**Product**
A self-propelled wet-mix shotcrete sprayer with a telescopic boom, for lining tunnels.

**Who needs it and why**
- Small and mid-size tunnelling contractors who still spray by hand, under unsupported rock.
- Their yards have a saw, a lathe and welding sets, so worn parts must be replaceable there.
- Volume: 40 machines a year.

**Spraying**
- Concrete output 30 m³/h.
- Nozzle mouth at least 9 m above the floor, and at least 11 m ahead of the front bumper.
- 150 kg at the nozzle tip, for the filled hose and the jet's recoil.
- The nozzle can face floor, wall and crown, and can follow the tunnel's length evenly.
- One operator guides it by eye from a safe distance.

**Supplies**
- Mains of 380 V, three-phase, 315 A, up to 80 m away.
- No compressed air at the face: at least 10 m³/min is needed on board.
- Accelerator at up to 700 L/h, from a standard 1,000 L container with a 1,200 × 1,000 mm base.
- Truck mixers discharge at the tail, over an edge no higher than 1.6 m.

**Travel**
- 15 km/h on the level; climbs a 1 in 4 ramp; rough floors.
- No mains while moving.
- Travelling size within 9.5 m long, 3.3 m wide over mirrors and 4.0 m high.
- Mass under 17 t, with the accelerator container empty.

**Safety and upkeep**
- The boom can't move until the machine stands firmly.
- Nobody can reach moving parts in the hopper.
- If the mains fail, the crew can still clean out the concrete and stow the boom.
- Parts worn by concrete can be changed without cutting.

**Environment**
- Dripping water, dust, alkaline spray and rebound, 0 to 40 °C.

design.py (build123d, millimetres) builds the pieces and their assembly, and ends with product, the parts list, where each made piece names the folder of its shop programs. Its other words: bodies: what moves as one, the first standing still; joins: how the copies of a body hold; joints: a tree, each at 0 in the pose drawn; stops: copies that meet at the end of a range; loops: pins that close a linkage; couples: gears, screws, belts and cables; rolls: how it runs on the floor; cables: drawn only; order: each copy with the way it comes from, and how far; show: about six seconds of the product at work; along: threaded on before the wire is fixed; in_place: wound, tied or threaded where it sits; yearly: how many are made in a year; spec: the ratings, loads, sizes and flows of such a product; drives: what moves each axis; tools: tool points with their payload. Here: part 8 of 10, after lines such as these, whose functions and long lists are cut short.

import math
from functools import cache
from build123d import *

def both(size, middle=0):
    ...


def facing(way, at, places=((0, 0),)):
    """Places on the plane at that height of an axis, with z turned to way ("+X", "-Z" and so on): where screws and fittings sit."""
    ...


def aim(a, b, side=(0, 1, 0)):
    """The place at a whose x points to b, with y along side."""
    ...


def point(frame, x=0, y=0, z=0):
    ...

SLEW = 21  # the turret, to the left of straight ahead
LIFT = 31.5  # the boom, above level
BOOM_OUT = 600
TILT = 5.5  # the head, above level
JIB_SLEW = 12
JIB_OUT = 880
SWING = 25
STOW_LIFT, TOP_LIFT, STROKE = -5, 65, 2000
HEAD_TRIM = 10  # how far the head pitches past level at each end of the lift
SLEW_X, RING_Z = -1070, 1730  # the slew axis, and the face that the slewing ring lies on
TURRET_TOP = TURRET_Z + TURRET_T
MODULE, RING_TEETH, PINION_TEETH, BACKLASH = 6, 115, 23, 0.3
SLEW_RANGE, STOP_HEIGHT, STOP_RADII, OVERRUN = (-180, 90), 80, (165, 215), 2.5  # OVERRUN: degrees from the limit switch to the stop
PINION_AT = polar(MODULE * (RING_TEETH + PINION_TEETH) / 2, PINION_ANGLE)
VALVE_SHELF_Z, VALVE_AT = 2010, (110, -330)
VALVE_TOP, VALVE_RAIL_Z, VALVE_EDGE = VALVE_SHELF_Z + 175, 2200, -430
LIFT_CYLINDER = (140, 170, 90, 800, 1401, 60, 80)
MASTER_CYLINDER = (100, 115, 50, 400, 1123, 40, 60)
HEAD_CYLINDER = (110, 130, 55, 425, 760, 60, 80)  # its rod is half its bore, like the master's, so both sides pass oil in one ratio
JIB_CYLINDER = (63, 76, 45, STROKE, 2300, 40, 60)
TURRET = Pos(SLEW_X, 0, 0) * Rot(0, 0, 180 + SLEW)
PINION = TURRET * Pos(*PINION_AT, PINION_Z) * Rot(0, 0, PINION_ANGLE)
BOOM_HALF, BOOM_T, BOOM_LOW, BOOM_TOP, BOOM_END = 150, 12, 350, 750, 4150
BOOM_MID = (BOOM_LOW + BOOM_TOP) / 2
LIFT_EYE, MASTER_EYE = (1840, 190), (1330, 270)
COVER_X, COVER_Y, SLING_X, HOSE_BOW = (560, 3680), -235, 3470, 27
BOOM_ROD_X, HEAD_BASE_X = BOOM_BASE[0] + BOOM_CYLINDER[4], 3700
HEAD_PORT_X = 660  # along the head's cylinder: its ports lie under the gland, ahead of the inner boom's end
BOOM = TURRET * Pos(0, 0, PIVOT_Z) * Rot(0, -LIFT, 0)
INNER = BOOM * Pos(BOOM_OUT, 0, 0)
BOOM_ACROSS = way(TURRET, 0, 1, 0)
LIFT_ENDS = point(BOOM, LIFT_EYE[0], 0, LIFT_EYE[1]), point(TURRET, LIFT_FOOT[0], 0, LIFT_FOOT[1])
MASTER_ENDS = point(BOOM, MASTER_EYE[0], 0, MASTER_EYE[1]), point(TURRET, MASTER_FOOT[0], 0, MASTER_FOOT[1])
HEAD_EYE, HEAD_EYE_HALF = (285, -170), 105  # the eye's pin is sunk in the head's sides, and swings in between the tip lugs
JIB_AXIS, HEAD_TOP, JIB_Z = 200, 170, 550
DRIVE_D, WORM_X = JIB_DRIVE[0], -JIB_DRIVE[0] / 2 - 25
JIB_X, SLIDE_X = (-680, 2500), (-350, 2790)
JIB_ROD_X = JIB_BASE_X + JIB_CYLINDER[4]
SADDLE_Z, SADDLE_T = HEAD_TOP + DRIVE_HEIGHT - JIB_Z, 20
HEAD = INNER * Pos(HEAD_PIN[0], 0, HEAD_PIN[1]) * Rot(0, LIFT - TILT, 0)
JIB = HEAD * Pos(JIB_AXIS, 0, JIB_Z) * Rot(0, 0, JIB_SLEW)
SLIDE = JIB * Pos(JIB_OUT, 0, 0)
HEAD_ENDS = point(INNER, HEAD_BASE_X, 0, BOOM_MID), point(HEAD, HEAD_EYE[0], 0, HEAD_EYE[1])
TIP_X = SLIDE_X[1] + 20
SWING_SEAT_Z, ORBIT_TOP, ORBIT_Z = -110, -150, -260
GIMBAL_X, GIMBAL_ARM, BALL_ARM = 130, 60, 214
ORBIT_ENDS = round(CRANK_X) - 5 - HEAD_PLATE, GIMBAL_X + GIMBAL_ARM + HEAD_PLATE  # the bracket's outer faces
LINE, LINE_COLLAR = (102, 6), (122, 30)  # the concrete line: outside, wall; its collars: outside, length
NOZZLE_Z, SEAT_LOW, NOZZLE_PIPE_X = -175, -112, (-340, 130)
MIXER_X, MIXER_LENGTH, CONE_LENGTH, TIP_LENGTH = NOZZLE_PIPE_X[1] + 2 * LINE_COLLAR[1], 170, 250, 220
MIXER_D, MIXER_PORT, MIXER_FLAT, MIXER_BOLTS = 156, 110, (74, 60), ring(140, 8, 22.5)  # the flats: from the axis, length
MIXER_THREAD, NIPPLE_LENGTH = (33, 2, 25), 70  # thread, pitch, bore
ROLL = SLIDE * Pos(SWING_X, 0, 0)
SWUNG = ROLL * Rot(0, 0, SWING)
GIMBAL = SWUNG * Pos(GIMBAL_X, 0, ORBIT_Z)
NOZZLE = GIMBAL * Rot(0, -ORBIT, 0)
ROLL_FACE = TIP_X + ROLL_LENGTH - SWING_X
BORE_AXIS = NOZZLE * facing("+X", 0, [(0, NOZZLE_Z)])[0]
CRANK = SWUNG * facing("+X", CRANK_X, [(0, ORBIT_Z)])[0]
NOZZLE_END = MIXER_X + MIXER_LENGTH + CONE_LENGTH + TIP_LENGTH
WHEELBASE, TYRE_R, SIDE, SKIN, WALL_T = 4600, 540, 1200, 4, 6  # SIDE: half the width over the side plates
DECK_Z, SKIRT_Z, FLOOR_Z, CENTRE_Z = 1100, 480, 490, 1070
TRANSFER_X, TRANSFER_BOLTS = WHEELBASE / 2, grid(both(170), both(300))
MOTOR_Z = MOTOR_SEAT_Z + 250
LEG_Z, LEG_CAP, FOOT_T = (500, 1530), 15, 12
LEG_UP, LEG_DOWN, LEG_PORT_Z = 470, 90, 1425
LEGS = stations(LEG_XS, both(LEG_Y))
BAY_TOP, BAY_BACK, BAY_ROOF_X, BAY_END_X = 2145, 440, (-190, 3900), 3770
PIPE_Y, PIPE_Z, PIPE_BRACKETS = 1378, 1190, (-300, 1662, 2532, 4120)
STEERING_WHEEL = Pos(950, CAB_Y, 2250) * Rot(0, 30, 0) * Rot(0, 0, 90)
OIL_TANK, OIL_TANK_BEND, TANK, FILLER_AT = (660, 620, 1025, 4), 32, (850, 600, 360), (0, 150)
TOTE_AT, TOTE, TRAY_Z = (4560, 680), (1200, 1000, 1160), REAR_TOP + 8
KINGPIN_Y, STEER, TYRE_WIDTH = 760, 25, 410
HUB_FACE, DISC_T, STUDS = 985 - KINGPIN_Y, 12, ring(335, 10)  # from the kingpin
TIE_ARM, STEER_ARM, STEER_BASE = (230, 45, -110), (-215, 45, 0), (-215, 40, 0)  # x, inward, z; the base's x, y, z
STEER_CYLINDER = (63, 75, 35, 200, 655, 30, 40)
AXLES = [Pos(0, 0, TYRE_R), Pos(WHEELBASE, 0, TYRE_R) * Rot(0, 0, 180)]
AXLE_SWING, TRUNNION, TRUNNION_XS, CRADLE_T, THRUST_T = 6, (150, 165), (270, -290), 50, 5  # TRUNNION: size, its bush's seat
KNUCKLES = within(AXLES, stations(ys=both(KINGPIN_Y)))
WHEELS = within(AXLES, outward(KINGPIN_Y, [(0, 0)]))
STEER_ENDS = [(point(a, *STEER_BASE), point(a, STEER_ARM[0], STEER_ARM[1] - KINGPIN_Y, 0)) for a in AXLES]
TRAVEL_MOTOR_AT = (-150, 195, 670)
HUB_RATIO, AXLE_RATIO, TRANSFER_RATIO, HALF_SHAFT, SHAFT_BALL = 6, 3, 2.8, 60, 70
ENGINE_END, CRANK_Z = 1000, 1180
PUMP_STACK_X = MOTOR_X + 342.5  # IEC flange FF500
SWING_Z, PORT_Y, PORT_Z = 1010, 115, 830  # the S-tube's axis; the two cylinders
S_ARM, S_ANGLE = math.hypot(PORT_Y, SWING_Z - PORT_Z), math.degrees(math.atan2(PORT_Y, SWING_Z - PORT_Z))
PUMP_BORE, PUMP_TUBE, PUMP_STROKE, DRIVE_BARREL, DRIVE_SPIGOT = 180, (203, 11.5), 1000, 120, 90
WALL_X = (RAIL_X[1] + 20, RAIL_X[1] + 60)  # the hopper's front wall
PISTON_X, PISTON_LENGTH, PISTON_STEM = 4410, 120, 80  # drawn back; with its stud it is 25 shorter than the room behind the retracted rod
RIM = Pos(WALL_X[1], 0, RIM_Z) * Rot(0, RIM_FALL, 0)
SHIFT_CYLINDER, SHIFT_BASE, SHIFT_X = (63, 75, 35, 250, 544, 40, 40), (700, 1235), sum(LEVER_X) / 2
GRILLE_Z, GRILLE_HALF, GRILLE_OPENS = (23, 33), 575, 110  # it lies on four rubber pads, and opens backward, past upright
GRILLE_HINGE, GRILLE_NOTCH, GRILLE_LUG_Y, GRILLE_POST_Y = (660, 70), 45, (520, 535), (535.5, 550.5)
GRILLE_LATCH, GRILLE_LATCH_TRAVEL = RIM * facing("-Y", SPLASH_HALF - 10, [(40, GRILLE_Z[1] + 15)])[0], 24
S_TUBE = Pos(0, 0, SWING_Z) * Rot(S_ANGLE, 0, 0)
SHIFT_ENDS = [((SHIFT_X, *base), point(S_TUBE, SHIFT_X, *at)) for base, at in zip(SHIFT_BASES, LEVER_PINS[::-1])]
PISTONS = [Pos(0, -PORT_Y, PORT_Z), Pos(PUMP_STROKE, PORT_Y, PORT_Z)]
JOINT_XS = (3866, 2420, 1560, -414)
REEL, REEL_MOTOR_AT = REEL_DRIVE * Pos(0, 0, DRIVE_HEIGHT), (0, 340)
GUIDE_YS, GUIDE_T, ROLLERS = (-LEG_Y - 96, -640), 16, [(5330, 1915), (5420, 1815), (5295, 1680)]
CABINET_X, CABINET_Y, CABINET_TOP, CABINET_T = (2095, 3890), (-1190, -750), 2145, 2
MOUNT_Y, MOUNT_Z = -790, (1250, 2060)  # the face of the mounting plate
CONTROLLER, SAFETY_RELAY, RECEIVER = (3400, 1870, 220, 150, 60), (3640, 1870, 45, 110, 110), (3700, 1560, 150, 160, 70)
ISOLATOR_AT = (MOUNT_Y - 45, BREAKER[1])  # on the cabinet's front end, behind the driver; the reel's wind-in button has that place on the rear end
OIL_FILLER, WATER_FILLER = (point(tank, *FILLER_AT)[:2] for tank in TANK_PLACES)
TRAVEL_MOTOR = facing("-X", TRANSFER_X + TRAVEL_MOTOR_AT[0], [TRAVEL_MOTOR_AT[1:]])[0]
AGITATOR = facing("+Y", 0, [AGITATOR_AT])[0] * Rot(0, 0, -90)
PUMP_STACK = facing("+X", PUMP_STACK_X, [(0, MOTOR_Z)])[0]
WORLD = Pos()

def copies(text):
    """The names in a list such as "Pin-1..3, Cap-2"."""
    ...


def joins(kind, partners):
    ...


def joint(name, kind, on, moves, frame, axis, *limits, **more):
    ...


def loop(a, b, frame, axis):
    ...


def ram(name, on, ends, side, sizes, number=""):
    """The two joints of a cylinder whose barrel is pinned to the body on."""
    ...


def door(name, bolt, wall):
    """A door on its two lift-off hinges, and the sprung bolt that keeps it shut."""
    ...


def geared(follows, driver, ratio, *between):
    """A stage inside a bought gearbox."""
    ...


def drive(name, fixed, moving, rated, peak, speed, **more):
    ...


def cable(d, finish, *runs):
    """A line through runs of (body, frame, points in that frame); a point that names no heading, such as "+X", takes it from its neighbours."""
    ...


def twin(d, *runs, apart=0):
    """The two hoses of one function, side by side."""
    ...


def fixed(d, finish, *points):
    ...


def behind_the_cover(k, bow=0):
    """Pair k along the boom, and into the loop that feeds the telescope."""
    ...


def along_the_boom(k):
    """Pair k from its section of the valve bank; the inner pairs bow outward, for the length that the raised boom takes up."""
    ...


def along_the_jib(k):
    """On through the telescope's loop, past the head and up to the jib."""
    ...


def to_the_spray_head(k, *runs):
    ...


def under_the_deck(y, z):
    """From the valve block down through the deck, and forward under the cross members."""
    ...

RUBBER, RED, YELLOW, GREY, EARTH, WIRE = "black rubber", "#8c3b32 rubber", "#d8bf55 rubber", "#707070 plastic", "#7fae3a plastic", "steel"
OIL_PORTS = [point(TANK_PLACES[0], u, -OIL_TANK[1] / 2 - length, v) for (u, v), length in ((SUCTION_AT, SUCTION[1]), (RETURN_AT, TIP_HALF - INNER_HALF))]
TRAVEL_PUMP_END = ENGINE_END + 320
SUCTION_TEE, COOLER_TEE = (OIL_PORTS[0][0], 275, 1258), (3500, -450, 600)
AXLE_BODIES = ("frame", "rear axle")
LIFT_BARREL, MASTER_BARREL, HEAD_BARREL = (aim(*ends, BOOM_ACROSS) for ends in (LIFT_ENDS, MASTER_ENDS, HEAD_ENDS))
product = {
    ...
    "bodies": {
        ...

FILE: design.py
        "steering rod 1": copies("Steering rod-1"),
        "steering rod 2": copies("Steering rod-2"),
        "pump shaft": copies("Pump motor shaft-1"),
        "switch door": copies("Switch door-1, Hinge door half-1..2, Earth stud-4, Clinch nut M6-23..24, Panel button-2..25, Panel nut-10..33, "
                "Cabinet latch-1, Pan screw M6x12-35..36"),
        "switch latch": copies("Paddle latch bolt-1"),
        "screen door": copies("Screen door-1, Hinge door half-3..4, Earth stud-5, Clinch nut M6-25..30, Panel meter-1..3, Panel nut-34..37, "
                "Stop button-3, Touch screen-1, Pan screw M6x12-37..42, Cabinet latch-2"),
        "screen latch": copies("Paddle latch bolt-2"),
        "dosing door": copies("Dosing door-1, Hinge door half-5..6, Earth stud-6, Clinch nut M6-31..36, Touch screen-2, Pan screw M6x12-43..48, "
                "Cabinet latch-3, Panel button-26..27, Panel nut-38..39"),
        "dosing latch": copies("Paddle latch bolt-3"),
        "steering wheel": copies("Steering wheel-1"),
        "step door": copies("Step door-1, Hinge door half-7..8, Clinch nut M6-37..38, Door buffer-1, Paddle latch-1, Pan screw M6x12-49..50"),
        "step latch": copies("Paddle latch bolt-4"),
        "washer door": copies("Washer door-1, Hinge door half-9..10, Clinch nut M6-39..40, Door buffer-2, Paddle latch-2, Pan screw M6x12-51..52"),
        "washer latch": copies("Paddle latch bolt-5"),
        "tool door": copies("Tool door-1, Hinge door half-11..12, Clinch nut M6-41..42, Door buffer-3, Paddle latch-3, Pan screw M6x12-53..54"),
        "tool latch": copies("Paddle latch bolt-6"),
        "grease door": copies("Grease door-1, Hinge door half-13..14, Clinch nut M6-43..44, Door buffer-4, Paddle latch-4, Pan screw M6x12-55..56"),
        "grease latch": copies("Paddle latch bolt-7"),
        "reel": copies("Reel drive ring-1, Reel inner disc-1, Reel drum-1, Reel rim-1..2, Spoke-1..12, Reel outer disc-1, Bolt M16x45-29..36, Slip ring rotor-1, "
                "Bolt M10x25-30..33, Hub cover-1, Bolt M8x16-42..45, Mains cable-1, Cable ramp-1, Cable cleat-1, Bolt M10x20-19..20, Coil sensor-1"),
        "guide roller 1": copies("Guide roller-1"),
        "guide roller 2": copies("Guide roller-2"),
        "guide roller 3": copies("Guide roller-3"),
        "turret": copies("Slewing ring inner-1, Turret plate-1, Turret cheek-1..2, Turret web-1, Inner cheek-1..2, Slew stop-2, Gear guard-1, Pivot boss-1..2, "
                "Lift foot boss-1..2, Master foot boss-1..2, Valve shelf-1, Slew gearmotor-1, Bolt M12x40-31..36, Cap screw M24x60-1..12, Boom valve bank-1, "
                "Bolt M10x25-34..37, Lock nut M10-16..19, Pivot pin-1, Large pin cap-2, Sunk screw M12x45-21..22, Sunk screw M12x45-24, Master foot pin-1, Small pin cap-6, "
                "Lift foot pin-1, Large pin cap-3, Pin keeper-5..7, Filler-4..5, Flat bar-5"),
        "slew pinion": copies("Slew gearmotor shaft-1"),
        "boom": copies("Boom bottom-1, Boom side-1..2, Boom top-1, Root doubler-1..2, Root tube-1..2, Base boss-1..2, Cylinder lug-1..2, Eye boss 60-1..2, "
                "Eye boss 40-1..2, Boom collar-1, Hose cover-1, Jib rest-1, Hose horn-1..2, Sling eye-1..2, Lamp bracket-1, Root bush-1..2, Boom telescope barrel-1, "
                "Base pin-1, Small pin cap-5, Small pin cap-7, Sunk screw M12x45-20, Sunk screw M12x45-23, Sunk screw M12x45-25, Slide pad-9..16, Bolt M10x25-38..53, "
                "Work lamp-1, Bolt M8x16-49..50, Eye pin 40-4, Eye pin 60-2, Large pin cap-4, Pin keeper-8..10, Tilt sensor-1, Pan screw M6x12-89..90, Pad shim-9..16, Rest pad-7..12, Boom shoe-1..2"),
        "inner boom": copies("Inner boom side-1..2, Inner boom flange-1..2, Inner boom end-1, Eye boss 40-3..4, Eye boss 60-3..4, Tip lug-1..2, Tip boss-1..2, Slide pad-1..8, Bolt M10x20-31..46, "
                "Boom telescope rod-1, Eye pin 40-3, Small pin cap-4, Sunk screw M12x45-18..19, Sunk screw M12x45-26, Eye pin 60-1, Large pin cap-1, Large pin cap-5, Head pin-1, "
                "Pin keeper-11..13, Pad shim-1..8"),
        "head barrel": copies("Head barrel-1"),
        "head rod": copies("Head rod-1"),
        "master barrel": copies("Master barrel-1"),
        "master rod": copies("Master rod-1"),
        "lift barrel": copies("Lift barrel-1"),
        "lift rod": copies("Lift rod-1"),
        "head": copies("Head top-1, Head side-1..2, Head front-1, Head tube-1, Tip boss-3..4, Head bush-1..2, Worm drive housing-1, Bolt M16x45-37..44, "
                "Head eye pin-1, Large pin cap-6, Sunk screw M12x45-27, Pin keeper-14, Tilt sensor-2, Pan screw M6x12-91..92"),
        "jib": copies("Worm drive ring-1, Jib half-1..2, Saddle rib-1..2, Saddle side-1..2, Saddle plate-1, Jib collar-1, Jib valve guard-1, Jib hose cover-1, "
                "Eye boss 40-5..6, Sling eye-3, Jib telescope barrel-1, Eye pin 40-5, Small pin cap-9, Sunk screw M12x45-29, Slide pad-21..24, Bolt M10x20-55..62, "
                "Bolt M16x45-45..52, Pin keeper-15, Pad shim-21..24"),
        "jib slide": copies("Slide half-1..2, Slide boss-1..2, Slide end-1, Slide pad-17..20, Bolt M10x20-47..54, Jib telescope rod-1, "
                "Slide pin-1, Small pin cap-8, Sunk screw M12x45-28, Roll actuator-1, Cap screw M12x35-55..60, Pin keeper-16, Pad shim-17..20"),
        "roll": copies("Roll actuator shaft-1, Swing bracket-1, Cap screw M12x35-61..68, Cap screw M12x35-69..72, Swing actuator-1"),
        "swing": copies("Swing actuator shaft-1, Orbit bracket-1, Cap screw M12x35-73..80, Gimbal fork-2, Cap screw M12x35-85..88, Orbit motor-1, Cap screw M12x35-89..90"),
        "nozzle": copies("Nozzle pipe-1, Line collar-12..14, Nozzle saddle-1..2, Nozzle seat-1, Hose end-2, Line coupling-13..16, Bolt M12x40-37..38, Bolt M12x40-40..41, "
                "Crank ball seat-1, Gimbal fork-1, Cap screw M12x35-81..84, Mixing body-1, Nozzle cone-1, Nozzle tip-1, Injector ring-1, Mixer O-ring-1, "
                "Bolt M8x16-51..58, Mixer nipple-1, Mixer nipple-2"),
        "crank": copies("Crank ball-1, Nut M20-73, Orbit crank-1, Bolt M20x60-50, Orbit motor shaft-1, Bolt M12x40-39"),
        "gimbal": copies("Gimbal cross-1"),
    },
    # Welds are MAG fillets and butts; thin sheet is stitch-welded. Screws in tapped holes go in with thread lock; through bolts have nylon-insert nuts.
    "joins": [
        *joins("weld", {
            "Cross member-1": "Main rail-1..2", "Cross member-2": "Main rail-1..2",
            "Cross member-3": "Main rail-1..2", "Cross member-4": "Main rail-1..2", "Cross member-5": "Main rail-1..2", "Cross member-6": "Main rail-1..2",
            "Axle pad-1": "Main rail-1", "Axle pad-2": "Main rail-2", "Axle pad-3": "Main rail-1",
            "Axle pad-4": "Main rail-2", "Bearer plate-1": "Main rail-2", "Bearer plate-2": "Main rail-1", "Bearer plate-3": "Main rail-2",
            "Bearer plate-4": "Main rail-1", "Transfer bearer-1": "Main rail-1..2", "Pump saddle-1": "Main rail-1..2",
            "Centre deck-1": "Main rail-1..2, Cross member-1..2", "Motor bar-1": "Centre deck-1", "Motor bar-2": "Centre deck-1", "Tail plate-1": "Main rail-2",
            "Tail plate-2": "Main rail-1", "Leg beam-1": "Main rail-1..2", "Leg beam-2": "Main rail-1..2",
            "Leg gusset-1": "Main rail-2", "Leg gusset-2": "Main rail-1", "Leg gusset-3": "Main rail-2", "Leg gusset-4": "Main rail-1",
            "Leg sleeve-1": "Leg beam-1..2", "Leg sleeve-2": "Leg beam-1..2", "Leg sleeve-3": "Leg gusset-2, Leg gusset-4",
            "Leg sleeve-4": "Leg gusset-1, Leg gusset-3", "Leg collar-1": "Leg sleeve-1", "Leg collar-2": "Leg sleeve-2", "Leg collar-3": "Leg sleeve-3",
            "Leg collar-4": "Leg sleeve-4", "Leg cap-1": "Leg sleeve-1", "Leg cap-2": "Leg sleeve-2", "Leg cap-3": "Leg sleeve-3", "Leg cap-4": "Leg sleeve-4",
            "Nose deck-1": "Main rail-1..2, Leg sleeve-1..2", "Bumper-1": "Nose deck-1", "Pedestal half-1": "Nose deck-1",
            "Pedestal half-2": "Nose deck-1, Pedestal half-1", "Pedestal top-1": "Pedestal half-1..2", "Slew stop-1": "Pedestal top-1",
            "Front fender-1": "Main rail-1", "Front fender-2": "Main rail-2", "Rear fender-1": "Main rail-1", "Rear fender-2": "Main rail-2",
            "Bulkhead-1": "Main rail-1", "Bulkhead-2": "Main rail-1", "Bulkhead-3": "Main rail-2", "Bulkhead-4": "Main rail-2",
            "Left floor-1": "Front fender-1, Rear fender-1, Bulkhead-1..2", "Right floor-1": "Front fender-2, Rear fender-2, Bulkhead-3..4",
            "Tank shelf-1": "Bulkhead-3..4", "Front arch-1": "Front fender-1", "Front arch-2": "Front fender-2", "Rear arch-1": "Rear fender-1",
            "Rear arch-2": "Rear fender-2", "Left skirt-1": "Door stop-1..7, Front fender-1, Rear fender-1, Bulkhead-1..2, Left floor-1, Front arch-1, Rear arch-1",
            "Right wall-1": "Front fender-2, Bulkhead-3..4, Right floor-1, Tank shelf-1, Front arch-2, Rear arch-2", "Bay post-1": "Right floor-1, Right wall-1",
            "Oil tank shell-1": "Oil tank floor-1", "Bulkhead-5": "Oil tank floor-1, Oil tank shell-1", "Oil tank end-1": "Oil tank floor-1, Oil tank shell-1",
            "Oil tank end-2": "Oil tank floor-1, Oil tank shell-1", "Filler-1": "Oil tank shell-1", "Suction valve-1": "Oil tank shell-1", "Gauge plate-1": "Oil tank shell-1",
            "Drain plug-1": "Oil tank shell-1", "Cross member-7": "Main rail-1",
            "Tip boss-5": "Oil tank shell-1", "Roof ledge-1": "Right wall-1, Bay post-1",
            "Filler-2": "Left deck-1", "Left deck-1": "Main rail-1, Cross member-7, Front fender-1, Bulkhead-1..2, Front arch-1, Rear arch-1, Left skirt-1",
            "Pipe bracket-1": "Front arch-2", "Pipe bracket-2": "Right wall-1", "Pipe bracket-3": "Right wall-1", "Pipe bracket-4": "Rear arch-2",
            "Boom rest-1": "Main rail-1..2", "Reel stand-1": "Main rail-1", "Reel brace-1": "Main rail-2, Reel stand-1", "Reel brace-2": "Main rail-2, Reel stand-1",
            "Tote tray-1": "Rear fender-2, Rear arch-2, Reel brace-1..2", "Tote corner-1": "Tote tray-1", "Tote corner-2": "Tote tray-1", "Tote corner-3": "Tote tray-1",
            "Tote corner-4": "Tote tray-1", "Battery tray-1": "Front fender-1", "Battery tray-2": "Front fender-2", "Front post-1": "Front arch-1, Left deck-1",
            "Front post-2": "Left deck-1", "Rear post-1": "Left skirt-1, Left deck-1", "Rear post-2": "Left deck-1",
            "Cab sill-1": "Left deck-1, Front post-1, Rear post-1", "Dash panel-1": "Left deck-1, Front post-1..2", "Platform post-1": "Left deck-1",
            "Platform top-1": "Platform post-1", "Platform apron-1": "Platform top-1", "Platform apron-2": "Platform top-1, Platform apron-1",
            "Seat base-1": "Platform top-1", "Screen post-1": "Front post-1",
            "Screen post-2": "Front post-2", "Canopy roof-1": "Rear post-1..2, Screen post-1..2", "Canopy rib-1": "Canopy roof-1", "Canopy rib-2": "Canopy roof-1",
            "Canopy rib-3": "Canopy roof-1", "Canopy side-1": "Rear post-1, Screen post-1, Canopy roof-1, Canopy rib-1..3",
            "Canopy side-2": "Rear post-2, Screen post-2, Canopy roof-1, Canopy rib-1..3", "Screw tab-1": "Canopy side-1", "Screw tab-2": "Canopy side-1",
            "Screw tab-3": "Canopy side-1", "Screw tab-4": "Canopy side-1",
            "Fuel tank floor-1": "Front fender-1", "Fuel tank wrap-1": "Fuel tank floor-1",
            "Filler-3": "Fuel tank wrap-1", "Fuel pickup-1": "Fuel tank wrap-1",
            "Guide cheek-1": "Leg sleeve-3, Leg cap-3", "Guide tie-1": "Guide cheek-1", "Guide cheek-2": "Guide tie-1", "Camera mast-1": "Guide cheek-2",
            "Lamp back-1": "Leg sleeve-3", "Lamp back-2": "Leg sleeve-4", "Lamp box-1": "Lamp back-1", "Lamp box-2": "Lamp back-2",
            "Rinse box half-1": "Leg sleeve-4, Leg cap-4", "Rinse box half-2": "Leg sleeve-4, Leg cap-4, Rinse box half-1",
            "Rinse box end-1": "Leg sleeve-4, Rinse box half-1..2", "Step arm-1": "Leg gusset-4", "Step arm-2": "Leg gusset-4", "Left step-1": "Step arm-1..2",
            "Step beam-1": "Leg gusset-3", "Step post-1": "Step beam-1", "Step post-2": "Step beam-1", "Round step-1": "Step post-1..2",
            "Door stop-2": "Hinge pin half-1..2", "Door stop-5": "Hinge pin half-3..4",
            "Hinge pin half-5": "Right wall-1", "Hinge pin half-6": "Right wall-1", "Hinge pin half-7": "Right wall-1", "Hinge pin half-8": "Right wall-1",
            "Earth stud-1": "Left deck-1", "Bay front-1": "Bay roof-1", "Bay end-1": "Bay roof-1", "Leg tube-1": "Leg foot-1", "Leg tube-2": "Leg foot-2",
            "Leg tube-3": "Leg foot-3", "Leg tube-4": "Leg foot-4", "Shaft bearing-1": "Hopper front-1", "Shift clevis-1": "Hopper front-1",
            "Shift clevis-2": "Hopper front-1", "Drain plug-2": "Water box trough-1", "Water box trough-1": "Water box rear-1", "Water box web-1": "Water box rear-1, Water box trough-1",
            "Water box front-1": "Water box trough-1, Water box web-1", "Hopper trough-1": "Hopper front-1", "Hopper back-1": "Hopper trough-1",
            "Bend collar-1": "Hopper trough-1", "Agitator pad-1": "Hopper trough-1", "Agitator pad-2": "Hopper trough-1",
            "Hopper side flare-1": "Hopper front-1, Hopper trough-1", "Hopper side flare-2": "Hopper front-1, Hopper trough-1",
            "Hopper back flare-1": "Hopper back-1, Hopper side flare-1, Hopper side flare-2",
            "Hopper rim-1": "Hopper front-1, Hopper side flare-1, Hopper side flare-2, Hopper back flare-1", "Screw tab-5": "Hopper rim-1", "Screw tab-6": "Hopper rim-1",
            "Screw tab-7": "Hopper rim-1", "Screw tab-8": "Hopper rim-1", "Screw tab-9": "Hopper rim-1", "Screw tab-10": "Hopper rim-1", "Screw tab-11": "Hopper rim-1",
            "Screw tab-12": "Hopper rim-1", "Screw tab-13": "Hopper rim-1", "Screw tab-14": "Hopper rim-1", "Screw tab-15": "Hopper rim-1", "Screw tab-16": "Hopper rim-1",
            "Splash hood-1": "Hopper front-1", "Splash cheek-1": "Hopper rim-1, Splash hood-1",
            "Splash cheek-2": "Hopper rim-1, Splash hood-1", "Handle-3": "Splash cheek-1", "Handle-4": "Splash cheek-2", "Flap ledge-1": "Hopper back flare-1",
            "S-tube-1": "S-tube head-1", "Ring socket-1": "S-tube head-1", "S-tube shaft-1": "S-tube head-1", "S-tube gusset-1": "S-tube head-1, S-tube-1, S-tube shaft-1",
            "Outlet journal-1": "S-tube-1", "Outlet housing-1": "Outlet cover-1", "Outlet rib-1": "Outlet cover-1", "Outlet rib-2": "Outlet cover-1",
            "Bend collar-2": "Outlet cone-1", "Paddle blade-1": "Paddle hub-1", "Paddle blade-2": "Paddle hub-1", "Paddle blade-3": "Paddle hub-2",
            "Paddle blade-4": "Paddle hub-2", "Hood grille-1": "Engine hood-1", "Battery cover end-1": "Battery cover-1", "Battery cover end-2": "Battery cover-1",
            "Battery cover end-3": "Battery cover-2", "Battery cover end-4": "Battery cover-2", "Cabinet wall-1": "Cabinet back-1", "Cabinet wall-2": "Cabinet back-1",
            "Mounting plate-1": "Cabinet wall-1, Cabinet wall-2", "Earth stud-2": "Mounting plate-1", "Earth stud-3": "Cabinet back-1",
            "Cabinet front-1": "Cabinet back-1, Cabinet wall-1, Cabinet wall-2", "Cabinet eave-1": "Cabinet front-1", "Gauge panel-1": "Cabinet front-1",
            "Hinge pin half-9": "Cabinet front-1", "Hinge pin half-10": "Cabinet front-1", "Hinge pin half-11": "Cabinet front-1", "Hinge pin half-12": "Cabinet front-1",
            "Hinge pin half-13": "Cabinet front-1", "Hinge pin half-14": "Cabinet front-1", "Hinge door half-1": "Switch door-1", "Hinge door half-2": "Switch door-1",
            "Earth stud-4": "Switch door-1", "Hinge door half-3": "Screen door-1", "Hinge door half-4": "Screen door-1", "Earth stud-5": "Screen door-1",
            "Hinge door half-5": "Dosing door-1", "Hinge door half-6": "Dosing door-1", "Earth stud-6": "Dosing door-1", "Hinge door half-7": "Step door-1",
            "Hinge door half-8": "Step door-1", "Hinge door half-9": "Washer door-1", "Hinge door half-10": "Washer door-1", "Hinge door half-11": "Tool door-1",
            "Hinge door half-12": "Tool door-1", "Hinge door half-13": "Grease door-1", "Hinge door half-14": "Grease door-1", "Reel drum-1": "Reel inner disc-1",
            "Spoke-1": "Reel inner disc-1, Reel rim-1", "Spoke-2": "Reel inner disc-1, Reel rim-1", "Spoke-3": "Reel inner disc-1, Reel rim-1",
            "Spoke-4": "Reel inner disc-1, Reel rim-1", "Spoke-5": "Reel inner disc-1, Reel rim-1", "Spoke-6": "Reel inner disc-1, Reel rim-1", "Spoke-7": "Reel rim-2",
            "Spoke-8": "Reel rim-2", "Spoke-9": "Reel rim-2", "Spoke-10": "Reel rim-2", "Spoke-11": "Reel rim-2", "Spoke-12": "Reel rim-2",
            "Reel outer disc-1": "Reel drum-1, Spoke-7..12", "Bend collar-3": "Outlet bend-1", "Bend collar-4": "Outlet bend-1", "Bend collar-5": "Tail bend-1",
            "Bend collar-6": "Tail bend-1", "Handle-8": "Tail bend-1", "Line collar-3": "Reducer-1", "Line collar-2": "Riser pipe-1", "Handle-9": "Riser pipe-1",
            "Middle pipe-1": "Line collar-4..5, Handle-10", "Bend collar-7": "Reducer-1", "Line collar-1": "Riser pipe-1",
            "Line collar-6": "Rear pipe-1", "Line collar-7": "Rear pipe-1", "Line collar-8": "Middle pipe-2", "Line collar-9": "Middle pipe-2",
            "Line collar-10": "Front pipe-1", "Line collar-11": "Front pipe-1", "Turret cheek-1": "Turret plate-1", "Turret cheek-2": "Turret plate-1",
            "Turret web-1": "Turret plate-1, Turret cheek-1..2", "Inner cheek-1": "Turret plate-1", "Inner cheek-2": "Turret plate-1", "Slew stop-2": "Turret plate-1",
            "Gear guard-1": "Turret plate-1", "Pivot boss-1": "Turret cheek-1", "Pivot boss-2": "Turret cheek-2", "Lift foot boss-1": "Turret cheek-1, Inner cheek-1",
            "Lift foot boss-2": "Turret cheek-2, Inner cheek-2", "Master foot boss-1": "Turret cheek-1, Inner cheek-1",
            "Master foot boss-2": "Turret cheek-2, Inner cheek-2", "Valve shelf-1": "Turret cheek-1", "Boom side-1": "Boom bottom-1", "Boom side-2": "Boom bottom-1",
            "Boom top-1": "Boom side-1..2", "Root doubler-1": "Boom side-1", "Root doubler-2": "Boom side-2", "Root tube-1": "Boom side-1, Root doubler-1",
            "Root tube-2": "Boom side-2, Root doubler-2", "Base boss-1": "Boom side-1", "Base boss-2": "Boom side-2", "Cylinder lug-1": "Boom bottom-1",
            "Cylinder lug-2": "Boom bottom-1", "Eye boss 60-1": "Cylinder lug-1", "Eye boss 60-2": "Cylinder lug-2", "Eye boss 40-1": "Cylinder lug-1",
            "Eye boss 40-2": "Cylinder lug-2", "Boom collar-1": "Boom bottom-1, Boom side-1..2, Boom top-1", "Hose cover-1": "Boom side-1", "Jib rest-1": "Boom top-1",
            "Hose horn-1": "Boom side-2", "Hose horn-2": "Boom side-2", "Sling eye-1": "Boom top-1", "Sling eye-2": "Boom bottom-1", "Lamp bracket-1": "Boom side-1..2, Boom top-1",
            "Inner boom side-1": "Inner boom flange-1..2", "Inner boom side-2": "Inner boom flange-1..2", "Inner boom end-1": "Inner boom side-1..2, Inner boom flange-1..2, Tip lug-1..2",
            "Eye boss 40-3": "Inner boom side-1", "Eye boss 40-4": "Inner boom side-2", "Eye boss 60-3": "Inner boom side-1",
            "Eye boss 60-4": "Inner boom side-2", "Tip lug-1": "Inner boom side-1", "Tip lug-2": "Inner boom side-2", "Tip boss-1": "Tip lug-1", "Tip boss-2": "Tip lug-2",
            "Head side-1": "Head top-1", "Head side-2": "Head top-1", "Head front-1": "Head top-1, Head side-1..2", "Head tube-1": "Head side-1..2",
            "Tip boss-3": "Head side-1", "Tip boss-4": "Head side-2", "Jib half-2": "Jib half-1", "Saddle rib-1": "Jib half-1..2", "Saddle rib-2": "Jib half-1..2",
            "Saddle side-1": "Jib half-2, Saddle rib-1..2", "Saddle side-2": "Jib half-1, Saddle rib-1..2", "Saddle plate-1": "Saddle rib-1..2, Saddle side-1..2",
            "Jib collar-1": "Jib half-1..2", "Jib valve guard-1": "Jib half-1", "Jib hose cover-1": "Jib half-1..2", "Eye boss 40-5": "Jib half-2",
            "Eye boss 40-6": "Jib half-1", "Sling eye-3": "Jib half-1", "Slide half-2": "Slide half-1", "Slide boss-1": "Slide half-2", "Slide boss-2": "Slide half-1",
            "Slide end-1": "Slide half-1..2", "Line collar-12": "Nozzle pipe-1", "Line collar-13": "Nozzle pipe-1", "Nozzle saddle-1": "Nozzle pipe-1",
            "Nozzle saddle-2": "Nozzle pipe-1", "Nozzle seat-1": "Nozzle saddle-1..2", "Line collar-14": "Mixing body-1",
            "Axle pad-5": "Main rail-1", "Axle pad-6": "Main rail-2", "Axle cradle-1": "Axle pad-7..8",
            "Axle cradle-2": "Axle pad-9..10",
            "Cabinet partition-1": "Cabinet back-1, Mounting plate-1, Cabinet front-1", "Gauge shroud-1": "Cabinet back-1, Cabinet partition-1, Cabinet wall-2, Cabinet front-1",
            "Grille post-1": "Hopper rim-1", "Grille post-2": "Hopper rim-1", "Hopper grille-1": "Grille lug-1..2, Handle-5..6, Grille latch-1",
            "Filler-4": "Turret plate-1", "Filler-5": "Turret plate-1",
            "Pin keeper-5": "Pivot boss-1", "Pin keeper-6": "Lift foot boss-1", "Pin keeper-7": "Master foot boss-1", "Pin keeper-8": "Base boss-1",
            "Pin keeper-9": "Eye boss 60-1", "Pin keeper-10": "Eye boss 40-1", "Pin keeper-11": "Eye boss 40-3", "Pin keeper-12": "Eye boss 60-3", "Pin keeper-13": "Tip boss-1",
            "Pin keeper-14": "Tip boss-3", "Pin keeper-15": "Eye boss 40-5", "Pin keeper-16": "Slide boss-1", "Pin keeper-1": "Shift clevis-1", "Pin keeper-2": "Shift clevis-2",
            "Pin keeper-3": "Shift lever-2", "Pin keeper-4": "Shift lever-2",
            "Cable ramp-1": "Reel drum-1",
            "Boom shoe-1": "Boom side-1..2", "Boom shoe-2": "Boom side-1..2, Boom collar-1",
            **{rib: "Hopper grille-1, Flat bar-3..4" for rib in copies("Grille rib-1..3")}, "Flat bar-3": "Hopper grille-1", "Flat bar-4": "Hopper grille-1",
            "Bearer plate-7": "Pipe bracket-4, Rear arch-2", "Pipe bracket-5": "Leg sleeve-4, Pipe bracket-6",
            "Hood hatch-1": "Handle-7",
            "Wheel chock-1": "Front fender-1", "Wheel chock-2": "Front fender-2",
            "Bearer plate-5": "Front fender-1, Leg sleeve-1", "Bearer plate-6": "Front fender-2, Leg sleeve-2", "Handle-1": "Leg sleeve-1", "Handle-2": "Leg sleeve-2",
            "Flat bar-1": "Hopper side flare-1", "Flat bar-2": "Hopper side flare-2",
            "Flat bar-5": "Valve shelf-1",
        }),
        *joins("solder", {"Spectacle plate-1": "Carbide ring-1..2", "Cutting ring-1": "Carbide ring-3"}),  # silver-brazed
        *joins("press", {
            "Shaft seal-1": "Shaft bearing-1", "Shaft bush-1": "Shaft bearing-1", "Outlet bush-1": "Outlet housing-1",
            "Outlet seal-2": "Outlet housing-1", "Clinch nut M6-5": "Mounting plate-1", "Clinch nut M6-6": "Mounting plate-1", "Clinch nut M6-7": "Mounting plate-1",
            "Clinch nut M6-8": "Mounting plate-1", "Clinch nut M6-9": "Mounting plate-1", "Clinch nut M6-10": "Mounting plate-1", "Clinch nut M6-11": "Mounting plate-1",
            "Clinch nut M6-12": "Mounting plate-1", "Clinch nut M6-13": "Mounting plate-1", "Clinch nut M6-14": "Mounting plate-1", "Clinch nut M6-15": "Mounting plate-1",
            "Clinch nut M6-16": "Mounting plate-1", "Clinch nut M6-17": "Mounting plate-1", "Clinch nut M6-18": "Mounting plate-1", "Clinch nut M6-19": "Mounting plate-1",
            "Clinch nut M6-20": "Mounting plate-1", "Clinch nut M6-21": "Mounting plate-1", "Clinch nut M6-22": "Mounting plate-1", "Board standoff-1": "Mounting plate-1",
            "Board standoff-2": "Mounting plate-1", "Board standoff-3": "Mounting plate-1", "Board standoff-4": "Mounting plate-1", "Board standoff-5": "Mounting plate-1",
            "Board standoff-6": "Mounting plate-1", "Clinch nut M6-23": "Switch door-1", "Clinch nut M6-24": "Switch door-1", "Clinch nut M6-25": "Screen door-1",
            "Clinch nut M6-26": "Screen door-1", "Clinch nut M6-27": "Screen door-1", "Clinch nut M6-28": "Screen door-1", "Clinch nut M6-29": "Screen door-1",
            "Clinch nut M6-30": "Screen door-1", "Clinch nut M6-31": "Dosing door-1", "Clinch nut M6-32": "Dosing door-1", "Clinch nut M6-33": "Dosing door-1",
            "Clinch nut M6-34": "Dosing door-1", "Clinch nut M6-35": "Dosing door-1", "Clinch nut M6-36": "Dosing door-1", "Clinch nut M6-37": "Step door-1",
            "Clinch nut M6-38": "Step door-1", "Clinch nut M6-39": "Washer door-1", "Clinch nut M6-40": "Washer door-1", "Clinch nut M6-41": "Tool door-1",
            "Clinch nut M6-42": "Tool door-1", "Clinch nut M6-43": "Grease door-1", "Clinch nut M6-44": "Grease door-1", "Root bush-1": "Root tube-2",
            "Root bush-2": "Root tube-1", "Head bush-1": "Head tube-1", "Head bush-2": "Head tube-1", "Crank ball seat-1": "Nozzle seat-1",
            "Trunnion bush-1": "Axle cradle-1", "Trunnion bush-2": "Axle cradle-2",
            "Wear sleeve-1": "Outlet journal-1", "Outlet seal-1": "Outlet housing-1",
            "Engine hood-1": "Clinch nut M6-1..4",
        }),
        *joins("clamp", {
            "Shift lever-1": "S-tube shaft-1", "Shift lever-2": "S-tube shaft-1",
            "Bend coupling-1": "Bend collar-1, Drain cap-1", "Bend coupling-2": "Bend collar-1, Drain cap-1", "Camera-1": "Camera mast-1",
            "Bend coupling-3": "Bend collar-2..3", "Bend coupling-4": "Bend collar-2..3", "Bend coupling-5": "Bend collar-4..5", "Bend coupling-6": "Bend collar-4..5",
            "Bend coupling-7": "Bend collar-6..7", "Bend coupling-8": "Bend collar-6..7", "Line coupling-5": "Line collar-5, Line collar-6", "Line coupling-6": "Line collar-5, Line collar-6",
            "Line coupling-1": "Line collar-1, Line collar-4", "Line coupling-2": "Line collar-1, Line collar-4", "Line coupling-3": "Line collar-2..3", "Line coupling-4": "Line collar-2..3",
            "Line coupling-7": "Line collar-7..8", "Line coupling-8": "Line collar-7..8", "Line coupling-9": "Line collar-9..10", "Line coupling-10": "Line collar-9..10",
            "Line coupling-11": "Line collar-11, Hose end-1", "Line coupling-12": "Line collar-11, Hose end-1", "Line coupling-13": "Line collar-13, Hose end-2",
            "Line coupling-14": "Line collar-13, Hose end-2", "Line coupling-15": "Line collar-12, Line collar-14", "Line coupling-16": "Line collar-12, Line collar-14",
        }),
        *joins("snap", {
            "Grommet-1": "Battery cover end-1", "Grommet-2": "Battery cover end-3",
            "Grommet-3": "Cabinet partition-1", "Grommet-4": "Cabinet partition-1", "Grommet-5": "Cabinet partition-1",
        }),
        *joins("glue", {
            "Cabinet seal-1": "Cabinet front-1", "Door buffer-1": "Step door-1",
            "Door buffer-2": "Washer door-1", "Door buffer-3": "Tool door-1", "Door buffer-4": "Grease door-1", "Boom rest-1": "Rest pad-1..2",
            "Jib rest-1": "Rest pad-7..10", "Hose horn-1": "Rest pad-11", "Hose horn-2": "Rest pad-12", "Hopper rim-1": "Rest pad-3..6",
        }),
        *joins("rests", {
            "Tote cage-1": "Tote tray-1", "Rinse box end-2": "Rinse box half-1..2",
        }),
    ],
    "joints": [
        joint("slew", "hinge", "frame", "turret", TURRET * Pos(0, 0, RING_Z), "+Z", *(end - SLEW for end in SLEW_RANGE)),
        joint("lift", "hinge", "turret", "boom", BOOM, "-Y", STOW_LIFT - LIFT, TOP_LIFT - LIFT),
        joint("boom telescope", "slide", "boom", "inner boom", INNER * Pos(BOOM_ROD_X, 0, BOOM_MID), "+X", -BOOM_OUT, STROKE - BOOM_OUT),
        joint("head pitch", "hinge", "inner boom", "head", HEAD, "-Y", LIFT - TILT - TOP_LIFT - HEAD_TRIM, LIFT - TILT - STOW_LIFT + HEAD_TRIM),
        joint("jib slew", "hinge", "head", "jib", JIB * Pos(0, 0, SADDLE_Z), "+Z", -180 - JIB_SLEW, 180 - JIB_SLEW),
        joint("jib telescope", "slide", "jib", "jib slide", SLIDE * Pos(JIB_ROD_X, 0, 0), "+X", -JIB_OUT, STROKE - JIB_OUT),
        joint("nozzle roll", "hinge", "jib slide", "roll", ROLL * Pos(ROLL_FACE, 0, 0), "+X", -180, 180),
        joint("nozzle swing", "hinge", "roll", "swing", SWUNG * Pos(0, 0, SWING_SEAT_Z), "+Z", -120 - SWING, 120 - SWING),
        joint("orbit", "hinge", "swing", "crank", CRANK, "+Z"),
        joint("gimbal pitch", "hinge", "swing", "gimbal", GIMBAL, "+Y"),
        joint("gimbal yaw", "hinge", "gimbal", "nozzle", NOZZLE, "+Z"),
        joint("slew pinion", "hinge", "turret", "slew pinion", PINION, "+Z"),
        *ram("lift", "boom", LIFT_ENDS, BOOM_ACROSS, LIFT_CYLINDER),
        *ram("master", "boom", MASTER_ENDS, BOOM_ACROSS, MASTER_CYLINDER),
        *ram("head", "inner boom", HEAD_ENDS, BOOM_ACROSS, HEAD_CYLINDER),
        *(joint(f"leg {k}", "slide", "frame", f"leg {k}", leg * Pos(0, 0, LEG_Z[0]), "+Z", -LEG_DOWN, LEG_UP) for k, leg in enumerate(LEGS, 1)),
        joint("piston 1", "slide", "frame", "piston 1", PISTONS[0] * Pos(PISTON_X, 0, 0), "+X", 0, PUMP_STROKE),
        joint("piston 2", "slide", "frame", "piston 2", PISTONS[1] * Pos(PISTON_X, 0, 0), "+X", -PUMP_STROKE, 0),
        joint("S-tube", "hinge", "frame", "S-tube", S_TUBE * Pos(WALL_X[0], 0, 0), "+X", round(-2 * S_ANGLE, 2), 0),
        *(j for k, ends in enumerate(SHIFT_ENDS, 1) for j in ram("shift", "frame", ends, (1, 0, 0), SHIFT_CYLINDER, f" {k}")),
        joint("agitator", "hinge", "frame", "agitator", AGITATOR, "+Z"),
        joint("grille", "hinge", "frame", "grille", RIM * Pos(GRILLE_HINGE[0], 0, GRILLE_HINGE[1]), "+Y", 0, GRILLE_OPENS, after={"grille latch": GRILLE_LATCH_TRAVEL}, holds_by=["Grille latch bolt-1", "Splash cheek-2"]),
        joint("grille latch", "slide", "grille", "grille latch", GRILLE_LATCH, "+Z", 0, GRILLE_LATCH_TRAVEL, holds_by="hand"),
        joint("reel", "hinge", "frame", "reel", REEL, "+Z"),
        *(joint(f"guide roller {k}", "hinge", "frame", f"guide roller {k}", place, "+Z") for k, place in enumerate(facing("+Y", GUIDE_YS[1] - 200, ROLLERS), 1)),
        joint("axle swing", "hinge", "frame", "rear axle", AXLES[1], "+X", -AXLE_SWING, AXLE_SWING, holds_by="load"),
        *(j for k, axle, beam in zip((1, 2), AXLES, AXLE_BODIES) for j in (
            joint(f"steer {k}", "hinge", beam, f"left knuckle {k}", KNUCKLES[2 * k - 2], "+Z", -STEER, STEER),
            joint(f"far knuckle {k}", "hinge", beam, f"right knuckle {k}", KNUCKLES[2 * k - 1], "+Z"),
            joint(f"tie rod {k}", "hinge", f"left knuckle {k}", f"tie rod {k}", axle * Pos(TIE_ARM[0], TIE_ARM[1] - KINGPIN_Y, TIE_ARM[2]), "+Z"),
            *ram("steering", beam, STEER_ENDS[k - 1], (0, 0, 1), STEER_CYLINDER, f" {k}"))),
        *(joint(f"wheel {k + 1}", "hinge", f"{('left', 'right')[k % 2]} knuckle {k // 2 + 1}", f"wheel {k + 1}", Pos(point(wheel, z=HUB_FACE)), "-Y") for k, wheel in enumerate(WHEELS)),
        *(joint(f"half shafts {k}", "hinge", beam, f"half shafts {k}", Pos(axle.position), "-Y") for k, axle, beam in zip((1, 2), AXLES, AXLE_BODIES)),
        joint("travel", "hinge", "frame", "drive line", Pos(TRANSFER_X, 0, TYRE_R), "+X"),
        joint("travel rotor", "hinge", "frame", "travel rotor", Pos(TRAVEL_MOTOR.position), "+X"),
        joint("pump shaft", "hinge", "frame", "pump shaft", PUMP_STACK, "+Z"),
        *(j for k, name in enumerate(("switch", "screen", "dosing"), 1) for j in door(name, f"Paddle latch bolt-{k}", "Cabinet front-1")),
        joint("steering wheel", "hinge", "frame", "steering wheel", STEERING_WHEEL, "+Z"),
        *(j for k, (name, wall) in enumerate((("step", "Door stop-1"), ("washer", "Door stop-6"), ("tool", "Right wall-1"), ("grease", "Right wall-1")), 4) for j in door(name, f"Paddle latch bolt-{k}", wall)),
    ],

    "stops": [
        *({"joint": "axle swing", "at": at, "between": ["Swing axle housing-1", stop]} for at, stop in zip(both(AXLE_SWING), copies("Main rail-1..2")[::-1])),
        {"joint": "grille", "at": GRILLE_OPENS, "between": ["Hopper grille-1", "Grille post-1"]},
    ],
    "loops": [
        loop("lift rod", "turret", aim(*LIFT_ENDS[::-1], BOOM_ACROSS), "+Y"),
        loop("master rod", "turret", aim(*MASTER_ENDS[::-1], BOOM_ACROSS), "+Y"),
        loop("head rod", "head", aim(*HEAD_ENDS[::-1], BOOM_ACROSS), "+Y"),
        {"between": ["nozzle", "crank"], "type": "ball", "at": point(NOZZLE, -BALL_ARM)},
        *(loop(f"shift rod {k}", "S-tube", Pos(ends[1]), "+X") for k, ends in enumerate(SHIFT_ENDS, 1)),
        *(loop(f"tie rod {k}", f"right knuckle {k}", axle * Pos(TIE_ARM[0], KINGPIN_Y - TIE_ARM[1], TIE_ARM[2]), "+Z") for k, axle in enumerate(AXLES, 1)),
        *(loop(f"steering rod {k}", f"left knuckle {k}", Pos(ends[1]), "+Z") for k, ends in enumerate(STEER_ENDS, 1)),
    ],
    "couples": [
        {"follows": "slew pinion", "drive": "slew", "ratio": RING_TEETH / PINION_TEETH, "between": ["Slew gearmotor shaft-1", "Slewing ring outer-1"]},
        geared("travel rotor", "travel", -TRANSFER_RATIO, "Transfer input-1", "Transfer output-1"),
        *(geared(f"half shafts {k}", "travel", 1 / AXLE_RATIO, f"Half shafts-{k}", f"Axle pinion-{k}") for k in (1, 2)),
        *(geared(f"wheel {k}", f"half shafts {(k + 1) // 2}", 1 / HUB_RATIO, f"Wheel hub-{k}", f"Half shafts-{(k + 1) // 2}") for k in (1, 2, 3, 4)),
    ],
    # Rated at 210 bar and peak at 250, on a cylinder's shortest lever, or where a relief valve is set lower; the worms pass 40% of their motors' work.
    # "brake" is a holding valve, a self-locking worm or a spring-applied brake.
    "drives": [
        drive("slew", "Slew gearmotor-1", "Slew gearmotor shaft-1", 20000, 28000, 5, brake=True),
        drive("lift", "Lift barrel-1", "Lift rod-1", 175000, 210000, 3, brake=True),
        drive("boom telescope", "Boom telescope barrel-1", "Boom telescope rod-1", 40000, 50000, 150, brake=True),  # its port's relief valve holds the bore side to 100 bar, so that the rod can't buckle
        drive("head pitch", "Head barrel-1", "Head rod-1", 25900, 30800, 5, brake=True),  # 210 and 250 bar on its shortest lever, 130
        drive("jib slew", "Worm drive housing-1", "Worm drive ring-1", 12900, 15000, 8, brake=True),  # what the worm gearing bears; relief valves hold the motor to 410 N m, at 35% efficiency
        drive("jib telescope", "Jib telescope barrel-1", "Jib telescope rod-1", 15000, 18000, 300, brake=True),  # likewise, to 60 bar
        drive("nozzle roll", "Roll actuator-1", "Roll actuator shaft-1", 2000, 2350, 30, brake=True),
        drive("nozzle swing", "Swing actuator-1", "Swing actuator shaft-1", 1700, 2000, 30, brake=True),
        drive("orbit", "Orbit motor-1", "Orbit motor shaft-1", 240, 280, 360),
        *(drive(f"leg {k}", f"Leg barrel-{k}", f"Leg rod-{k}", 105000, 125000, 80, brake=True) for k in (1, 2, 3, 4)),
        *(drive(f"piston {k}", f"Drive barrel-{k}", f"Drive rod-{k}", 165000, 196000, 400) for k in (1, 2)),
        drive("S-tube", "Shift barrel-1", "Shift rod-1", 9000, 10700, 260),  # each cylinder pushes it one way, while the other one's oil runs to the tank
        drive("agitator", "Agitator motor-1", "Agitator motor sleeve-1", 700, 900, 150),
        drive("reel", "Reel drive housing-1", "Reel drive ring-1", 700, 900, 30),  # held at the relief valve's pull, which is under the cable's 4.3 kN
        *(drive(f"steer {k}", f"Steering barrel-{k}", f"Steering rod-{k}", 7000, 9500, 15) for k in (1, 2)),
        drive("travel", "Transfer box-1", "Transfer input-1", 1600, 1950, 9000, brake=True),  # 350 and 420 bar: 53 kN at the tyres, 17 km/h
        drive("pump shaft", "Pump motor-1", "Pump motor shaft-1", 355, 800, 8880),
    ],
    "tools": [{"on": "Nozzle tip-1", "at": point(BORE_AXIS, z=NOZZLE_END), "payload_kg": 150}],  # the filled hose and the jet's recoil
    "rolls": {"along": [-1, 0, 0], "wheels": [[f"wheel {k}", f"Tyre-{k}"] for k in (1, 2, 3, 4)], "driven_by": "wheel 1"},
    # Supply, 380 V 3~ 250 A: the trailing cable (run off its reel in use, its free end wired to the site's box), slip ring, main breaker with earth-leakage relay and a lockable handle outside;
    # one fused star-delta starter each for the pump motor (55 kW, 103 A) and for the compressor with its cooler (75 kW, 140 A); a 6 A breaker for the power supply.
    # 24 V 30 A from the power supply, or from the two batteries (in series, 30 A fuse) and the alternator while travelling, through the fuse box:
    # controller, safety relay, receiver, screens, console, camera, lamps and the oil cooler's fans.
    # The controller's proportional outputs (1.5 A) drive the coils of the boom's valve bank and of the pump's valve block; the relay board switches both starters' coils,
    # the grease pump (2 A) and the work lamp (4.2 A). The door's buttons, the drive cylinders' end switches and the grille's switch are inputs of the controller.
    # Each stop button opens the safety relay, which takes the 24 V off all coils and off the relay board: the motors stop, and holding valves and brakes close.
    # Master and head cylinder level the jib roughly as the boom lifts; from the head's tilt sensor the controller trims the rest through the head's own valve section.
    # It keeps the head at most 5 degrees above the boom's line, where the cylinder's pull still bears the jib; only while the boom lies on its rest may the head rise further, to lay the jib in its cradle.
    # With the boom's tilt sensor below 5 degrees it holds the slew off the bodywork, except straight over the rest. The limit switches end both slews' ranges.
    # The boom's valves stay shut while it is on its rest, until all four legs' pressure switches show that they bear; once it is off the rest, the legs can't be drawn in and the travel drive is locked,
    # and if two legs lose their load, only the telescopes' return and the slew toward the middle are left.
    # The cable carries 300 A in free air, and 114 A in five layers on the reel. So the pump motor (103 A) may always run, but the compressor starts only when the reel's first cam shows five turns or fewer
    # on the drum; the reel's valve section pays the rest out while the machine stands. The coil's sensor drops both starters at 75 C. The second cam stops travel and pay-out with three turns left,
    # the third stops the winding in. Two of the controller's outputs light the headlamps (1.25 A each) whenever the diesel runs.
    # Five outputs go through the engine's harness: starter, fuel solenoid, forward, reverse, and the valve that lets the charge pressure release the parking brake. The dosing pump's flow meter
    # and the compressor's pressure and temperature switches are inputs, through the valve block's lead. The accumulator's dump valve opens whenever the coils lose their 24 V. 51 of the 52 outputs are used.
    "cables": [
        # Concrete, air and accelerator, and the slings that carry them.
        cable(LINE[0], RED, ("nozzle", BORE_AXIS, (0, 0, NOZZLE_PIPE_X[0] - 190, "-Z")), ("roll", TURRET, (7840, 530, 5750)), ("jib slide", TURRET, (7900, 690, 4990), (7880, 740, 4260), (7470, 650, 3810), (6990, 560, 4170)),
              ("jib", TURRET, (6450, 450, 4950), (5880, 310, 4440), (5170, 160, 3900)), ("head", TURRET, (4460, 10, 3590)), ("inner boom", TURRET, (3910, -60, 2800), (3260, -60, 2380)), ("boom", TURRET, (2500, -60, 2640), (2060, -60, 1930)),
              ("turret", TURRET, (1770, -60, 1100), (1290, -60, 490)), ("frame", WORLD, (-1650, 0, 170), (-1000, 560, 60), (-610, 1050, 60), (-700, 1650, 110), (-1250, 1850, 520), (-1200, 1480, 1080), (JOINT_XS[3] - 160, PIPE_Y, PIPE_Z, "+X"))),
        *(cable(d, RUBBER, ("nozzle", NOZZLE, (MIXER_X + MIXER_PORT, side * (MIXER_FLAT[0] + NIPPLE_LENGTH), NOZZLE_Z, "-+"[side > 0] + "Y"), (150, side * 270, NOZZLE_Z - 60), (-100, side * 170, NOZZLE_Z - 260)),
                ("jib slide", TURRET, (7960, 610 + 140 * side, 5600), (7880, 690 + 115 * side, 4900), (7800, 740 + 105 * side, 4280), (7450, 650 + 90 * side, 3870), (6990, 560 + 90 * side, 4130)),
                ("jib", TURRET, (6620, 470 + 60 * side, 4450), (6250, 390, 3810 - sag), (5710, 280, 3610 - sag)), ("head", TURRET, (4800, 80 + 90 * side, 3700), (4450, 10 + 90 * side, 3350)),
                ("inner boom", TURRET, (4120 + sag, -60, 2700), (3410, -60, 2170 - sag)), ("boom", TURRET, (2550, -60 + 90 * side, 2540), (2130, -60 + 70 * side, 1880)), ("turret", TURRET, (1800, -60 + 90 * side, 1050), (1280, -60 + 120 * side, 410)),
                ("frame", WORLD, (-1530 + 30 * side, -100, 100), (-820 + 30 * side, 490, 30), (-430 + 25 * side, 1080, 30), (140, 1480 - 25 * side, 30), (2120, 2140 - 25 * side, 30), (x + 150, 1700, 35), (x, 1150, 80), (x, 900, FLOOR_Z - 40, "+Z"), *end))
          for d, side, sag, x, end in ((36, -1, 0, 2494, [(2494, 900, 1350, "+Z"), (2300, 860, 1560, "-X")]), (24, 1, 110, 2590, [(2608, 900, FLOOR_Z + 92, "+Z")]))),
        fixed(32, RUBBER, (TOTE_AT[0] - 606, 600, TRAY_Z + 170, "-X"), (BAY_END_X, 600, 1400, "-X"), (3500, 620, 1100, "-Z"), (3224, 620, 950, "-X"), (2950, 800, 980), (2780, 900, FLOOR_Z + 300, "-Z")),
        cable(12, WIRE, ("jib", JIB, (JIB_X[1] - 95, 116, -61)), ("jib", TURRET, (6450, 455, 5000))),
        cable(12, WIRE, ("head", HEAD, (HEAD_EYE[0], 0, HEAD_EYE[1] - 55)), ("head", TURRET, (4460, 10, 3640))),
        cable(12, WIRE, ("boom", BOOM, (SLING_X, 0, BOOM_LOW - 81)), ("boom", TURRET, (2480, -60, 2690))),
        cable(12, WIRE, ("boom", BOOM, (LIFT_EYE[0] - 70, 122, LIFT_EYE[1])), ("boom", TURRET, (1420, 122, 1730))),
        # The boom's nine functions.
        *twin(16, *along_the_boom(0), ("inner boom", TURRET, (3400, -230, 3780), (3880, -230, 3680), (4470, -200, 4440)), ("head", HEAD, (330, -260, -500), (-40, -400, -60), (JIB_AXIS + WORM_X, -395, 150), (JIB_AXIS + WORM_X, -340, 240), (JIB_AXIS + WORM_X, -190, 240))),
        *twin(16, *along_the_boom(1), ("inner boom", TURRET, (3380, -190, 3800), (3880, -190, 3715), (4430, -150, 4440), (4330, -40, 5150)), ("inner boom", INNER, (4390, 0, 260)), ("head barrel", HEAD_BARREL, (HEAD_PORT_X, 0, -69, "+Z"))),
        *twin(16, *along_the_jib(2), ("jib", JIB, (560, -160, -480), (420, -165, -60), (100, -160, 45), (-120, -150, 65), (-300, -130, 130), (-500, -40, 190), (-780, 0, 170), (-790, 0, 70), (-600, 0, 65), (-450, 0, JIB_CYLINDER[1] / 2 + 1))),
        *to_the_spray_head(3, ("jib slide", SLIDE, (TIP_X + 230, 0, -450), (TIP_X + 247, 0, -100))),
        *to_the_spray_head(4, ("roll", ROLL, (-640, -20, -430), (-330, -130, -70), (-130, -220, 10), (-30, -165, 10), (0, -90, 0))),
        *to_the_spray_head(5, ("roll", ROLL, (-520, 120, -420)), ("swing", SWUNG, (-404, 0, -160), (-294, 0, -130), (ORBIT_ENDS[0] - 80, 0, ORBIT_Z + 53))),
        *twin(16, ("turret", TURRET, (VALVE_AT[0] + 104, VALVE_AT[1], VALVE_TOP, "+Z")), ("boom", BOOM, (330, -300, 200), (360, -290, 600), (400, -200, 830), (490, -50, 880), (530, 0, BOOM_TOP), (555, 0, 660), (600, 0, 600))),
        *twin(20, ("turret", TURRET, (VALVE_AT[0] + 156, VALVE_AT[1], VALVE_TOP, "+Z"), (300, -310, 2440), (540, -450, 2680)), ("lift barrel", LIFT_BARREL, (850, -340, -130), (826, -36, -112, "+Y"))),
        *twin(16, ("turret", TURRET, (VALVE_AT[0] + 208, VALVE_AT[1], VALVE_TOP, "+Z"), (100, -420, 2370), (-250, -280, 2380), (-400, -30, 2400), (*PINION_AT, TURRET_TOP + 420, "-Z"))),
        *twin(16, ("master barrel", MASTER_BARREL, (614, 0, 113), (600, -50, 190), (600, -180, 170)), ("boom", BOOM, (480, -240, 20), (310, -235, 170)), *behind_the_cover(6),
              ("inner boom", TURRET, (3360, -200, 3830), (3860, -200, 3750), (4400, -160, 4450), (4310, -40, 5130)), ("inner boom", INNER, (4380, -32, 260)), ("head barrel", HEAD_BARREL, (HEAD_PORT_X, -32, -60, "+Z")), apart=22),
        # Oil on the carrier: tank, pumps, valve block, cooler, and from there to the turret, the legs, the concrete pump, the reel, the steering, the washer and the dosing pump.
        fixed(60, RUBBER, (*WATER_FILLER, FLOOR_Z + TANK[2] + 45, "+Z"), (*WATER_FILLER, DECK_Z, "+Z")),
        fixed(6, GREY, (CABINET_X[1] - 45, *ISOLATOR_AT, "-X"), (3790, -930, 1760), (3560, -930, 1730), (CONTROLLER[0] + 60, MOUNT_Y - 30, CONTROLLER[1] - CONTROLLER[3] / 2, "+Z")),
        fixed(120, RUBBER, (*OIL_PORTS[0], "-Y"), (OIL_PORTS[0][0], 100, MOTOR_Z - 50, "-Y")),
        *twin(36, ("frame", WORLD, (2680, 0, MOTOR_Z + 115), (2750, 0, 1590), (3000, 0, 1610), (3230, 0, 1430), (3300, 0, 1280), (3395, 0, 1230)), apart=80),
        # The two small pumps, for the S-tube and for agitator and dosing, have a line each
        *(fixed(20, RUBBER, (PUMP_STACK_X + x, side * half, MOTOR_Z, "-+"[side > 0] + "Y"), (PUMP_STACK_X + x + 105, side * (half + 105), MOTOR_Z - 15, "+X"), (3395, side * 122, 1242, "+X")) for x, half, side in ((725, 75, -1), (810, 55, 1))),
        fixed(50, RUBBER, (3395, -100, 1170, "-X"), (3260, -200, 1130), (3215, -270, 960, "-Z"), (3250, -320, 730), COOLER_TEE, (3690, -646, 545, "-Y")),
        fixed(50, RUBBER, (3050, -646, 545, "+Y"), (3070, -400, 560), (3110, 100, 660), (3110, 260, 950, "+Z"), (3070, 280, 1150), (*OIL_PORTS[1], "+Y")),
        *twin(32, ("frame", WORLD, (1150, 0, CRANK_Z - 95), (1170, 20, 900), (1350, 150, 700), (1650, 195, 670), (1820, 195, 670))),
        # The diesel's pumps draw from a tee in the suction line; the travel loop's flushing oil goes through both cases, pump and motor, to a tee ahead of the cooler
        fixed(50, RUBBER, (*SUCTION_TEE, "-X"), (2560, 285, 1180), (2300, 292, 1135, "-X"), (1620, 292, 1135, "-X"), (1380, 250, 1160), (TRAVEL_PUMP_END - 45, 55, CRANK_Z, "-Y")),
        fixed(28, RUBBER, (1130, -62, CRANK_Z, "-Y"), (1130, -215, 1030, "-Z"), (1290, -130, 760), (1750, -60, 670, "+X"), (1990, TRAVEL_MOTOR_AT[1] - 71, TRAVEL_MOTOR_AT[2], "+Y")),
        fixed(28, RUBBER, (2070, TRAVEL_MOTOR_AT[1] - 71, TRAVEL_MOTOR_AT[2], "-Y"), (2070, -110, 650, "-Y"), (2270, -310, 635, "+X"), (2750, -310, 635, "+X"), (3200, -400, 590), (*COOLER_TEE, "+X")),
        # With the mains off, what the steering leaves of the gear pump's oil works boom, legs and concrete pump, for cleaning and stowing
        fixed(20, RUBBER, (TRAVEL_PUMP_END, 25, CRANK_Z, "+X"), (1480, 130, 1115), (1720, 300, 1085, "+X"), (2600, 300, 1085, "+X"), (3000, 170, 1100), (3395, 100, 1190, "+X")),
        *(fixed(28, RUBBER, (3395, y, 1125, "-X"), (3050, y, 1015, "-X"), (2930, y, PORT_Z + DRIVE_BARREL / 2, "-Z")) for y in both(PORT_Y)),
        fixed(28, RUBBER, (3950, -PORT_Y, PORT_Z + DRIVE_BARREL / 2, "+Z"), (3950, 0, 1000), (3950, PORT_Y, PORT_Z + DRIVE_BARREL / 2, "-Z")),  # joins the rod sides: one piston draws as the other pushes
        *(cable(d, finish, ("frame", WORLD, *under_the_deck(y, 755), (-950, y + 110, 830), (SLEW_X, y + 225, 1150, "+Z"), (SLEW_X, y + 228, 1600, "+Z")),
                ("turret", TURRET, (20, v, TURRET_TOP), (0, v, 1990), (-110, v, 2060), (-260, v - 90, 2090), (-370, v - 250, 2210), (-270, v - 330, 2370), (-140, v - 330, 2280), (-134, v - 330, 2130, "-Z")))
          for d, finish, y, v in ((28, RUBBER, -255, 32), (28, RUBBER, -225, 0), (16, GREY, -203, -26))),
